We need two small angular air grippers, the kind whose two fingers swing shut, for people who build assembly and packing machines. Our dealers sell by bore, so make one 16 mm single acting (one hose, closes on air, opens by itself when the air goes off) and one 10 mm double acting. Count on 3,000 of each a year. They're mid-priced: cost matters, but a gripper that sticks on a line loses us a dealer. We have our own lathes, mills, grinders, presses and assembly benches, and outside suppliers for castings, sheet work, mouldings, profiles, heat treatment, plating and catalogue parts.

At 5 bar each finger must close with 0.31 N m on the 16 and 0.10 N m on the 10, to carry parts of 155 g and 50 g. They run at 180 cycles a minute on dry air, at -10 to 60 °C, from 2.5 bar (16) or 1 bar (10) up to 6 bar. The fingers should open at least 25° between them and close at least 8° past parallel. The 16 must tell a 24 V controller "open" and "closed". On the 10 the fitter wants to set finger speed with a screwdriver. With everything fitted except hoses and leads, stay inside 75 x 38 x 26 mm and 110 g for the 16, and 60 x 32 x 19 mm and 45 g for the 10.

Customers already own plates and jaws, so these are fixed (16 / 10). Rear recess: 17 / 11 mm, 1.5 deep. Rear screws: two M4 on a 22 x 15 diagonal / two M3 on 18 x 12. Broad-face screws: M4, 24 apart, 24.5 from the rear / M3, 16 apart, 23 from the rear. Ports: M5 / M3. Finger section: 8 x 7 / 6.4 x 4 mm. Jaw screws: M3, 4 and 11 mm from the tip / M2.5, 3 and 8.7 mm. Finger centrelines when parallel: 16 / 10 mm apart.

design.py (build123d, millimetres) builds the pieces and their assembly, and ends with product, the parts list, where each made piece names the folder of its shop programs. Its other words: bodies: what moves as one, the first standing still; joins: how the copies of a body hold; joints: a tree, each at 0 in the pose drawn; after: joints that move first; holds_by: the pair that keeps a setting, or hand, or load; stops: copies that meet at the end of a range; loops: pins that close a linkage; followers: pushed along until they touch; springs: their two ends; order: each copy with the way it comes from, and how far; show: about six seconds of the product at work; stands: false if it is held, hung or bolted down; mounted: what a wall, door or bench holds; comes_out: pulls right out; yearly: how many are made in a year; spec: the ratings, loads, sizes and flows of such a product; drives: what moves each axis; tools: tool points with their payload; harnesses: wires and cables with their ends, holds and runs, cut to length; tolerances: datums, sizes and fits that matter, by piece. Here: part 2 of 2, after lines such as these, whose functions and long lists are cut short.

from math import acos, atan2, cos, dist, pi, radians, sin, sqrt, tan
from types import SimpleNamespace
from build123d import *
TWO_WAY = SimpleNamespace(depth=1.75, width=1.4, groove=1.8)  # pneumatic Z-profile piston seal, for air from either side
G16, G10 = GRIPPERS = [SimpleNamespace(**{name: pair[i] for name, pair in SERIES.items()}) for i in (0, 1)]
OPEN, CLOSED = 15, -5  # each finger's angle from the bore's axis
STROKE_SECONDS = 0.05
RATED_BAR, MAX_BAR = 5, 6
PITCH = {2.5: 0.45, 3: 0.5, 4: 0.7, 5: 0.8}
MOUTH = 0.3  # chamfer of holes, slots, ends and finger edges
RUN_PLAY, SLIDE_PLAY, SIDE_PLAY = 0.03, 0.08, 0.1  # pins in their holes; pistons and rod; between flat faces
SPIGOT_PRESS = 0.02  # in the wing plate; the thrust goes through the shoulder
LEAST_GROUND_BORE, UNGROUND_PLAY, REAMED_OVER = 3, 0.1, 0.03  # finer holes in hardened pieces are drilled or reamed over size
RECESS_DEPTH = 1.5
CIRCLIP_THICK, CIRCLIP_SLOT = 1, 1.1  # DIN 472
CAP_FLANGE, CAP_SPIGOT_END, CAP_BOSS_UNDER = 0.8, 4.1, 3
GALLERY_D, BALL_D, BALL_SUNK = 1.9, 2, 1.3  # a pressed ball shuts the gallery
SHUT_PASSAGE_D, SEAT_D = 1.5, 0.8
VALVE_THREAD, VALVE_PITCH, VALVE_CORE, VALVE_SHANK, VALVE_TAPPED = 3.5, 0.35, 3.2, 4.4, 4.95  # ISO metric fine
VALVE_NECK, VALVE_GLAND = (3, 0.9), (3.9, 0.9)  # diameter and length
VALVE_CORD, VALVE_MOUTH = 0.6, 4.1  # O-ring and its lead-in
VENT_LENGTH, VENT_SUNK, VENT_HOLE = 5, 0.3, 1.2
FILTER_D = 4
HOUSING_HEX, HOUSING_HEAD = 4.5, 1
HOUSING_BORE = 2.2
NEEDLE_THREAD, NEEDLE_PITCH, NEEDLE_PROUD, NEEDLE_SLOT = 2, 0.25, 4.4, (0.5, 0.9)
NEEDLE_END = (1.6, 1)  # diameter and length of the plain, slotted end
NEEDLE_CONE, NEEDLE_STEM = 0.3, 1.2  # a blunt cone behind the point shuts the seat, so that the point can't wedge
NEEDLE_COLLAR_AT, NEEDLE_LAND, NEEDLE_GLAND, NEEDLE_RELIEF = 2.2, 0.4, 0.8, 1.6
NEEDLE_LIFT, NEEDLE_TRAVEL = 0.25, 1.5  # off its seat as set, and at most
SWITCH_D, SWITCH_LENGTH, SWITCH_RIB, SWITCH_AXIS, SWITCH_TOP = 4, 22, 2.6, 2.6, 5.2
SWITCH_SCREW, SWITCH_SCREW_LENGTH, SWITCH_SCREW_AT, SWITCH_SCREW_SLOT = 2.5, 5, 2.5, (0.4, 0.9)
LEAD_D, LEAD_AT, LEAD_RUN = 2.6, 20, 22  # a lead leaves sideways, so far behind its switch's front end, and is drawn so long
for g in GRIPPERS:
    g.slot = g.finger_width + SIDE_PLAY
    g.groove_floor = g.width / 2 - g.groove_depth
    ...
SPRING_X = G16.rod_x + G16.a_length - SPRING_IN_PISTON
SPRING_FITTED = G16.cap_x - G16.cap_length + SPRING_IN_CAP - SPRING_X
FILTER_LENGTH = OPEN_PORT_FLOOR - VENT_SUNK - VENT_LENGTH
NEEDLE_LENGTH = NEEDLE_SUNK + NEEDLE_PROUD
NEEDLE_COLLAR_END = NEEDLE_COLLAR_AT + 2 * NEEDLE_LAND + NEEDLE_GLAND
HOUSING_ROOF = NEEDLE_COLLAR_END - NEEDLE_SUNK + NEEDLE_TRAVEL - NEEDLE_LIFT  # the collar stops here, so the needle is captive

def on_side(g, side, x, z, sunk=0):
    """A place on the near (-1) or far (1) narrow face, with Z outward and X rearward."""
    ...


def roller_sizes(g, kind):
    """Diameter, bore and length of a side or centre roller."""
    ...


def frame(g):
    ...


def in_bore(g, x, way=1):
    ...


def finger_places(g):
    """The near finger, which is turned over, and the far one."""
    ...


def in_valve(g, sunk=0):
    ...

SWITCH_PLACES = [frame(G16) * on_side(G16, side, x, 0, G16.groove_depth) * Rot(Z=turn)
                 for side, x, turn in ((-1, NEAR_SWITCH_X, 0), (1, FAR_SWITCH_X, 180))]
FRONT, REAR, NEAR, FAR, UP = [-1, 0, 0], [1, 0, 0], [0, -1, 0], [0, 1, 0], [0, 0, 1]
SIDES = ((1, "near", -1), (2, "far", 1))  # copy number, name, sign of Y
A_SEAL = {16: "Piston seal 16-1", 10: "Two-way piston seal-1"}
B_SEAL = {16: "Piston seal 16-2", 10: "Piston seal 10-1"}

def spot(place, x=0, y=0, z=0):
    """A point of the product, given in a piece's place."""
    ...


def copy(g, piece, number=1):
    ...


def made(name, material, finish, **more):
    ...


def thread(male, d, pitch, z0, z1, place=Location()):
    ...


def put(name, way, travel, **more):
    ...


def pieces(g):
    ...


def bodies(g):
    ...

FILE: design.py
def joints(g):
    """Pistons and fingers count up toward closed."""
    n = g.bore
    return [
        {"name": f"piston A {n}", "type": "slide", "on": "frame", "moves": f"piston A {n}", "at": spot(frame(g), g.rod_x + g.a_gland, 0, 0), "axis": REAR, "range": [0, g.stroke]},
        {"name": f"piston B {n}", "type": "slide", "on": "frame", "moves": f"piston B {n}", "at": spot(frame(g), g.b_x + g.b_outer_gland, 0, 0), "axis": FRONT, "range": [0, g.wing_stroke]},
        *[{"name": f"{side} finger {n}", "type": "hinge", "on": "frame", "moves": f"{side} finger {n}", "at": spot(frame(g), g.pivot_x, y * g.pivot_y, 0),
           "axis": [0, 0, y], "range": [0, OPEN - CLOSED]} for _, side, y in SIDES],
        *[{"name": f"{side} roller {n}", "type": "hinge", "on": f"{side} finger {n}", "moves": f"{side} roller {n}",
           "at": spot(finger_places(g)[k - 1], *g.roller_at, 0), "axis": UP} for k, side, _ in SIDES],
    ]


def loops(g):
    """Each centre roller runs in its finger's fork."""
    return [{"between": [f"{side} finger {g.bore}", f"piston A {g.bore}"], "type": "slot", "at": spot(frame(g), g.pin_x, 0, y * sum(g.fork_faces) / 2),
             "axis": UP, "along": [sin(radians(OPEN)), y * cos(radians(OPEN)), 0]} for _, side, y in SIDES]


def order(g):
    """Bore, rod, seals, shafts, forks and rollers go together with lithium-soap pneumatic grease, NLGI 2, for life."""
    n, far = g.bore, g.length
    steps = [
        put(copy(g, "Body"), UP, far),
        put(f"Gallery ball-{GRIPPERS.index(g) + 1}", REAR, 5),
        {"group": f"piston B {n}", "steps": [
            {"put": [copy(g, "Piston B")]}, put(copy(g, "Wing plate"), FRONT, 6), put(copy(g, "Rod seal"), REAR, 10), put(B_SEAL[n], REAR, 10)]},
        {"group": f"pistons {n}", "steps": [
            {"put": [copy(g, "Piston A")]}, put(A_SEAL[n], REAR, 10), put(copy(g, "Magnet"), FRONT, far), put(copy(g, "Bumper"), FRONT, far),
            put(f"@piston B {n}", FRONT, far), put(copy(g, "Centre roller"), FRONT, 10), put(copy(g, "Centre roller", 2), FRONT, 10),
            put(copy(g, "Centre pin"), UP, 15), put(copy(g, "E-ring"), FRONT, 10)]},
        put(f"@pistons {n}", FRONT, far),
    ]
    for k, side, y in SIDES:  # each fork slides square over its roller, and the finger then swings home
        steps += [
            {"group": f"{side} finger {n}", "steps": [
                {"put": [copy(g, "Finger", k)]}, put(copy(g, "Side roller", k), [0, y, 0], 10), put(copy(g, "Needle roller", k), UP, 12)]},
            put(f"@{side} finger {n}", [0, y, 0], g.width, turn={"at": spot(frame(g), g.pin_x, 0, 0), "axis": [0, 0, y], "angle": OPEN}),
            put(copy(g, "Lever shaft", k), UP, g.height + 2),
            put(copy(g, "Set screw, thread lock", k), [0, y, 0], 10),
        ]
    return steps + [  # the pinned fingers now hold the pistons; one hand presses the cap home on the spring, the other sets the circlip
        *[put("Spring-1", REAR, far)] * (g is G16),
        {"group": f"cap {n}", "steps": [{"put": [copy(g, "Cap")]}, put(copy(g, "Cap gasket"), FRONT, 10)]},
        put(f"@cap {n}", REAR, 12),
        put(copy(g, "Circlip"), REAR, 6),
    ]


def switch_lead(k, name):
    """Two-wire switch: brown to the controller's 24 V input, blue to 0 V."""
    start, end = (spot(SWITCH_PLACES[k - 1], LEAD_AT, 0, SWITCH_TOP + run) for run in (0, LEAD_RUN))
    out, back = (NEAR, FAR) if k == 1 else (FAR, NEAR)
    return {"name": f"{name} switch lead",
            "ends": {"switch": {"on": f"Switch-{k}", "by": "lead", "at": start, "out": out},
                     "controller": {"by": "open", "at": end, "out": back}},
            "runs": [["switch", LEAD_RUN, "controller"]],
            "cables": [{"kind": "2x0.15 white oil-resistant PVC cable", "d": LEAD_D, "from": "switch", "to": "controller",
                        "cores": [[name.upper(), "1", "1", "brown", 0.04], ["0V", "2", "2", "blue", 0.04]]}]}


def flows(g):
    """Upper port to the room between the pistons; in the 10 also lower port, past the needle, to the room behind piston A."""
    upper, lower = (spot(frame(g) * on_side(g, -1, g.port_x, side * g.port_pitch / 2, 1)) for side in (1, -1))
    shut = {"of": "air", "bar": MAX_BAR, "in": upper, "out": spot(frame(g) * Rot(X=35), g.gap_x, 0, (g.bore + g.bumper_d) / 4)}
    behind = spot(frame(g), g.valve_x, 0, (g.bore - CAP_BOSS_UNDER / 2) / 2)
    # in the 16 that room only breathes, through filter and vent plug, and is not listed
    return [shut] if g is G16 else [shut, {**shut, "in": lower, "out": behind, "open": {"needle": NEEDLE_OPEN}, "shut": {"needle": NEEDLE_SHUT}}]


def round_fit(at, d, size, **more):
    return {"at": list(at), "d": d, "size": size, **more}


def turned_fit(z, d, size, **more):
    return round_fit((0, 0, z), d, size, **more)


def flat_fits(place, *points):
    return [{"at": list(point), "place": place} for point in points]


def tolerances(g):
    """Both sides of every running fit, seal groove and press fit, as finished and coated.

    Least play: 0.07 at skirts and rod, 0.04 beside a finger, 0.02 on shafts and pins. Every lip keeps 0.13 of its preload.
    """
    def roller_fits(kind):
        d, bore, length = roller_sizes(g, kind)
        return [turned_fit(0, d, "js6"), turned_fit(0, bore, "H7" if bore >= LEAST_GROUND_BORE else "H11"),
                *flat_fits(0.01, *[((d + bore) / 4, 0, way * length / 2) for way in (-1, 1)])]

    def valve(depth):
        return spot(on_side(g, -1, g.valve_x, g.valve_z, depth))

    skirt, both = g.bore - SLIDE_PLAY, (-1, 1)
    prong = (g.centre_roller_d + g.fork_width) / 4
    features = {
        "Body": [round_fit((g.port_x, 0, 0), g.bore, "H7", ra=0.4),
                 *[round_fit((x, 0, 0), g.counterbore, "H9") for x in (g.length - RECESS_DEPTH / 2, g.cap_x - CAP_FLANGE / 2)],
                 round_fit((g.cap_x + CIRCLIP_THICK / 2, 0, 0), g.circlip[0], "H11"),
                 round_fit((g.length - BALL_SUNK, g.gallery_y, g.gallery_z), GALLERY_D, "H10"),
                 round_fit(valve(g.valve_sink + VALVE_GLAND[1] / 2), VALVE_GLAND[0], "H10"),
                 *[round_fit(valve(g.valve_floor + SEAT_D / 2), SEAT_D, "H9", position=0.04)] * (g is G10),
                 *[round_fit((*pivot, -g.set_screw_z), g.shaft, "H7", position=0.05) for pivot in g.pivots],
                 *flat_fits(0.02, *[(g.wing_x, g.width / 2 - 2, way * g.slot / 2) for way in both])],
        "Piston A": [turned_fit(g.a_hub / 2, g.rod - SLIDE_PLAY, "js7", ra=0.4),
                     *[turned_fit(end - g.land / 2, skirt, "js7") for end in (g.a_gland, g.a_length)],
                     turned_fit(g.a_gland + g.a_seal.groove / 2, g.a_root, "js8"),
                     *[round_fit((0, way * (g.rod + g.rod_slot) / 4, g.rod_nose), g.pin_d, "H7") for way in both],
                     *flat_fits(0.02, *[(0, way * g.rod_slot / 2, g.rod_slot_depth - 1) for way in both])],
        "Piston B": [*[turned_fit(end - g.land / 2, skirt, "js7") for end in (g.b_outer_gland, g.b_length)],
                     *[turned_fit(z, g.rod, "H7") for z in (g.b_inner_gland / 2, g.b_outer_gland)],
                     turned_fit(g.b_outer_gland + g.b_seal.groove / 2, g.b_root, "js8"),
                     turned_fit(g.b_inner_gland + g.rod_seal.groove / 2, g.rod_gland, "JS9"),
                     turned_fit(-g.wing_thick / 3, g.spigot + SPIGOT_PRESS, "js6")],
        "Wing plate": [turned_fit(g.wing_thick / 2, g.spigot, "JS5")],
        "Cap": [turned_fit(CAP_FLANGE / 2, g.counterbore - SIDE_PLAY, "js9"),
                turned_fit(CAP_SPIGOT_END - 2 * MOUTH, g.bore - SIDE_PLAY, "js9"),
                turned_fit(g.cap_x - g.gasket_x, g.cap_root, "js9")],
        "Finger": [round_fit((0, 0, 0), g.pivot_hole, "H7" if g.shaft >= LEAST_GROUND_BORE else "JS10"),
                   *[round_fit((*g.roller_at, way * (g.pocket_width + g.finger_width) / 4), g.ear_hole, "H11") for way in both],
                   *flat_fits(0.01, *[(-g.shaft, 0, way * g.finger_width / 2) for way in both]),
                   *flat_fits(0.005, *[(way * g.centre_roller_d / 2, -g.pivot_y, sum(g.fork_faces) / 2) for way in both]),
                   *flat_fits(0.025, *[(prong, -g.pivot_y, z) for z in g.fork_faces]),
                   *flat_fits(0.025, *[(g.roller_at[0], g.pocket_floor + MOUTH, way * g.pocket_width / 2) for way in both])],
        "Lever shaft": [turned_fit(0, g.shaft - RUN_PLAY, "js6", ra=0.4)],
        "Centre pin": [turned_fit(-g.rod / 2, g.pin_d - RUN_PLAY, "js6", ra=0.4)],
        "Centre roller": roller_fits("centre"),
        "Side roller": roller_fits("side"),
    }
    return {f"{piece} {g.bore}": listed for piece, listed in features.items()}


def valve_tolerances():
    """The needle's guide, and the grooves of the small O-rings."""
    neck = turned_fit(-VALVE_NECK[1] / 2, VALVE_NECK[0], "js9")
    return {"Blanking plug": [neck],
            "Needle housing": [neck, turned_fit((HOUSING_ROOF - VALVE_SHANK) / 2, HOUSING_BORE, "JS9")],
            "Speed needle": [turned_fit(NEEDLE_COLLAR_AT + NEEDLE_LAND / 2, HOUSING_BORE - SLIDE_PLAY, "js9"),
                             turned_fit((NEEDLE_COLLAR_AT + NEEDLE_COLLAR_END) / 2, NEEDLE_STEM, "js9")]}


NEEDLE_SHUT, NEEDLE_OPEN = (360 * lift / NEEDLE_PITCH for lift in (-NEEDLE_LIFT, NEEDLE_TRAVEL - NEEDLE_LIFT))

product = {
    "name": "Angular air grippers, 16 mm single acting and 10 mm double acting",
    "yearly": 3000,
    "pieces": {
        **pieces(G16), **pieces(G10),
        **made("Spring", "stainless steel 304", "stainless steel"),
        **made("Switch bracket", "acetal (POM)", "#c4c4c4 plastic"),
        **made("Vent plug", "brass C360", "nickel", threads=[thread(True, G16.port_thread, PITCH[G16.port_thread], 0, -VENT_LENGTH)]),
        **made("Blanking plug", "brass C360", "nickel", threads=[thread(True, VALVE_THREAD, VALVE_PITCH, -VALVE_NECK[1], -VALVE_SHANK)]),
        **made("Needle housing", "brass C360", "nickel", threads=[thread(True, VALVE_THREAD, VALVE_PITCH, -VALVE_NECK[1], -VALVE_SHANK),
                                                                  thread(False, NEEDLE_THREAD, NEEDLE_PITCH, HOUSING_HEAD, HOUSING_ROOF)]),
        **made("Speed needle", "brass C360", "nickel", threads=[thread(True, NEEDLE_THREAD, NEEDLE_PITCH, NEEDLE_LENGTH - NEEDLE_END[1], NEEDLE_COLLAR_END + NEEDLE_GLAND)]),
        "Two-way piston seal": {"bought": f"low-friction Z-profile pneumatic piston seal {G10.a_root:g} x {G10.bore} x {TWO_WAY.width}, double acting, NBR 70, greased",
                                "material": "rubber NBR", "finish": "black rubber"},
        "Lock nut": {"bought": f"ISO4032 M{NEEDLE_THREAD}x{NEEDLE_PITCH}", "finish": "nickel"},
        "Needle seal": {"bought": f"ORING {NEEDLE_STEM}x{VALVE_CORD}", "material": "rubber NBR"},
        "Valve seal": {"bought": f"ORING {VALVE_NECK[0]}x{VALVE_CORD}", "material": "rubber NBR"},
        "Gallery ball": {"bought": f"BALL {BALL_D}"},
        "Vent filter": {"bought": f"porous resin sponge filter {FILTER_D} x {FILTER_LENGTH:g}", "material": "foam", "finish": "white foam", "grams": 0.01},
        "Switch": {"bought": "solid-state magnetic cylinder switch D-M9BV, two-wire, 24 V DC 40 mA, with lamp and sideways lead", "material": "PBT-GF30",
                   "finish": "#d8d8d8 plastic", "grams": 0.6,
                   "threads": [thread(False, SWITCH_SCREW, PITCH[SWITCH_SCREW], SWITCH_TOP, SWITCH_AXIS - SWITCH_D / 2, Pos(SWITCH_SCREW_AT))]},
        "Switch screw": {"bought": f"slotted set screw ISO 4766 M{SWITCH_SCREW} x {SWITCH_SCREW_LENGTH}", "material": "steel", "finish": "blackened steel",
                         "threads": [thread(True, SWITCH_SCREW, PITCH[SWITCH_SCREW], SWITCH_SCREW_LENGTH, 0)]},
    },
    "bodies": {"frame": [copy(g, "Body") for g in GRIPPERS], **bodies(G16), **bodies(G10),
               "needle": ["Speed needle-1", "Needle seal-1"], "lock nut": ["Lock nut-1"]},
    "joins": [
        *[[copy(g, "Wing plate"), copy(g, "Piston B"), "press"] for g in GRIPPERS],
        *[[copy(g, "Needle roller", k), copy(g, "Finger", k), "glue"] for g in GRIPPERS for k, _, _ in SIDES],  # in the ear that it enters last
        *[[f"Gallery ball-{k}", copy(g, "Body"), "press"] for k, g in enumerate(GRIPPERS, 1)],
    ],
    "joints": [
        *joints(G16), *joints(G10),
        {"name": "needle", "type": "screw", "on": "frame", "moves": "needle", "at": spot(in_valve(G10)), "axis": NEAR, "pitch": NEEDLE_PITCH,
         "range": [NEEDLE_SHUT, NEEDLE_OPEN], "after": {"lock nut": -NEEDLE_SHUT}, "holds_by": ["Lock nut-1", "Needle housing-1"]},
        {"name": "lock nut", "type": "screw", "on": "needle", "moves": "lock nut", "at": spot(in_valve(G10, -HOUSING_HEAD)), "axis": NEAR,
         "pitch": NEEDLE_PITCH, "range": [0, 360 * (NEEDLE_PROUD - HOUSING_HEAD) / NEEDLE_PITCH], "comes_out": True},
    ],
    "loops": [*loops(G16), *loops(G10)],
    # Piston B has no spring: air drives it against both side rollers in closing, and they push it home in opening
    "followers": [{"joint": f"piston B {g.bore}", "between": [copy(g, "Wing plate"), copy(g, "Side roller")], "toward": 1} for g in GRIPPERS],
    "stops": [
        *[{"joint": f"piston A {g.bore}", "at": 0, "between": [copy(g, "Bumper"), copy(g, "Piston B")]} for g in GRIPPERS],
        *[{"joint": f"piston A {g.bore}", "at": g.stroke, "between": [copy(g, "Piston A"), copy(g, "Cap")]} for g in GRIPPERS],
        {"joint": "needle", "at": NEEDLE_SHUT, "between": ["Speed needle-1", "Body 10-1"]},
        {"joint": "needle", "at": NEEDLE_OPEN, "between": ["Speed needle-1", "Needle housing-1"]},
    ],
    # Each piston gives 75 N (16) or 29 N (10) at 5 bar. Both, less spring and friction, are listed as one drive at piston A
    "drives": [{"joint": f"piston A {g.bore}", "by": [copy(g, "Body"), copy(g, "Piston A")], "rated": round(2000 * g.moment / g.pivot_y),
                "peak": round(2000 * g.moment / g.pivot_y * MAX_BAR / RATED_BAR), "speed": round(g.stroke / STROKE_SECONDS)} for g in GRIPPERS],
    "tools": [{"on": copy(g, "Finger"), "at": spot(finger_places(g)[0], *g.grip),
               "payload_kg": g.payload} for g in GRIPPERS],
    "springs": [{"copy": "Spring-1", "from": ["piston A 16", spot(in_bore(G16, SPRING_X))], "to": ["frame", spot(in_bore(G16, SPRING_X + SPRING_FITTED))]}],
    # Supply: 24 V DC from the machine's controller, 40 mA a switch at most, each on its own lead and input.
    # Air valves and the stop circuit belong to that machine.
    "harnesses": [switch_lead(1, "Open"), switch_lead(2, "Closed")],
    "order": [
        *order(G16),
        put("Vent filter-1", NEAR, 10),
        put("Vent plug-1", NEAR, 8),  # run down to the filter with thread lock, which is not listed
        {"group": "blanking plug", "steps": [{"put": ["Blanking plug-1"]}, put("Valve seal-1", FAR, 6)]},
        put("@blanking plug", NEAR, 8),
        *[step for k, side, y in SIDES for step in (
            {"group": f"{side} switch", "steps": [{"put": [f"Switch-{k}"]}, put(f"Switch screw-{k}", [0, y, 0], 8), put(f"Switch bracket-{k}", FRONT if k == 1 else REAR, 20)]},
            put(f"@{side} switch", REAR, 30))],
        *order(G10),
        {"group": "needle", "steps": [{"put": ["Speed needle-1"]}, put("Needle seal-1", FAR, 5)]},
        {"group": "needle valve", "steps": [{"put": ["Needle housing-1"]}, put("Valve seal-2", FAR, 6), put("@needle", FAR, 12), put("Lock nut-1", NEAR, 6)]},
        put("@needle valve", NEAR, 10),
    ],
    "show": [
        {"move": {"piston A 16": G16.stroke}, "seconds": 1},
        {"move": {"piston A 10": G10.stroke}, "seconds": 1},
        {"move": {"piston A 16": 0}, "seconds": 1},
        {"move": {"piston A 10": 0}, "seconds": 1},
        {"move": {"piston A 16": G16.stroke, "piston A 10": G10.stroke}, "seconds": 1},
        {"move": {"piston A 16": 0, "piston A 10": 0}, "seconds": 1},
    ],
    "tolerances": {piece: {"general": "ISO 2768-mK", "features": listed} for piece, listed in {**tolerances(G16), **tolerances(G10), **valve_tolerances()}.items()},
    "stands": False,
    "mounted": [copy(g, "Body") for g in GRIPPERS],  # two separate units, each bolted to a machine of its own
    "spec": {
        "grams": 92 + 39 + 4,
        "volts": 24,
        "celsius": [-10, 60],
        "mates": [[copy(g, piece), f"M{d}"] for g in GRIPPERS for piece, d in (("Body", g.port_thread), ("Body", g.mount_thread), ("Finger", g.jaw_thread))],
        "flows": [*flows(G16), *flows(G10)],
        "work": [{"drive": f"piston A {g.bore}", "by": "fluid", "out": f"near finger {g.bore}", "travel": OPEN - CLOSED,
                  "newtons": 2000 * g.moment, "rated": round(g.thrust)} for g in GRIPPERS],  # the moments of both fingers
        "loads": [*[{"in": copy(g, "Body"), "bar": MAX_BAR} for g in GRIPPERS],
                  *[{"on": copy(g, "Finger", k), "newtons": round(1000 * g.moment * MAX_BAR / RATED_BAR / -g.grip[0], 1), "way": [0, y, 0],
                     "at": spot(finger_places(g)[k - 1], *g.grip)} for g in GRIPPERS for k, _, y in SIDES]],
    },
}
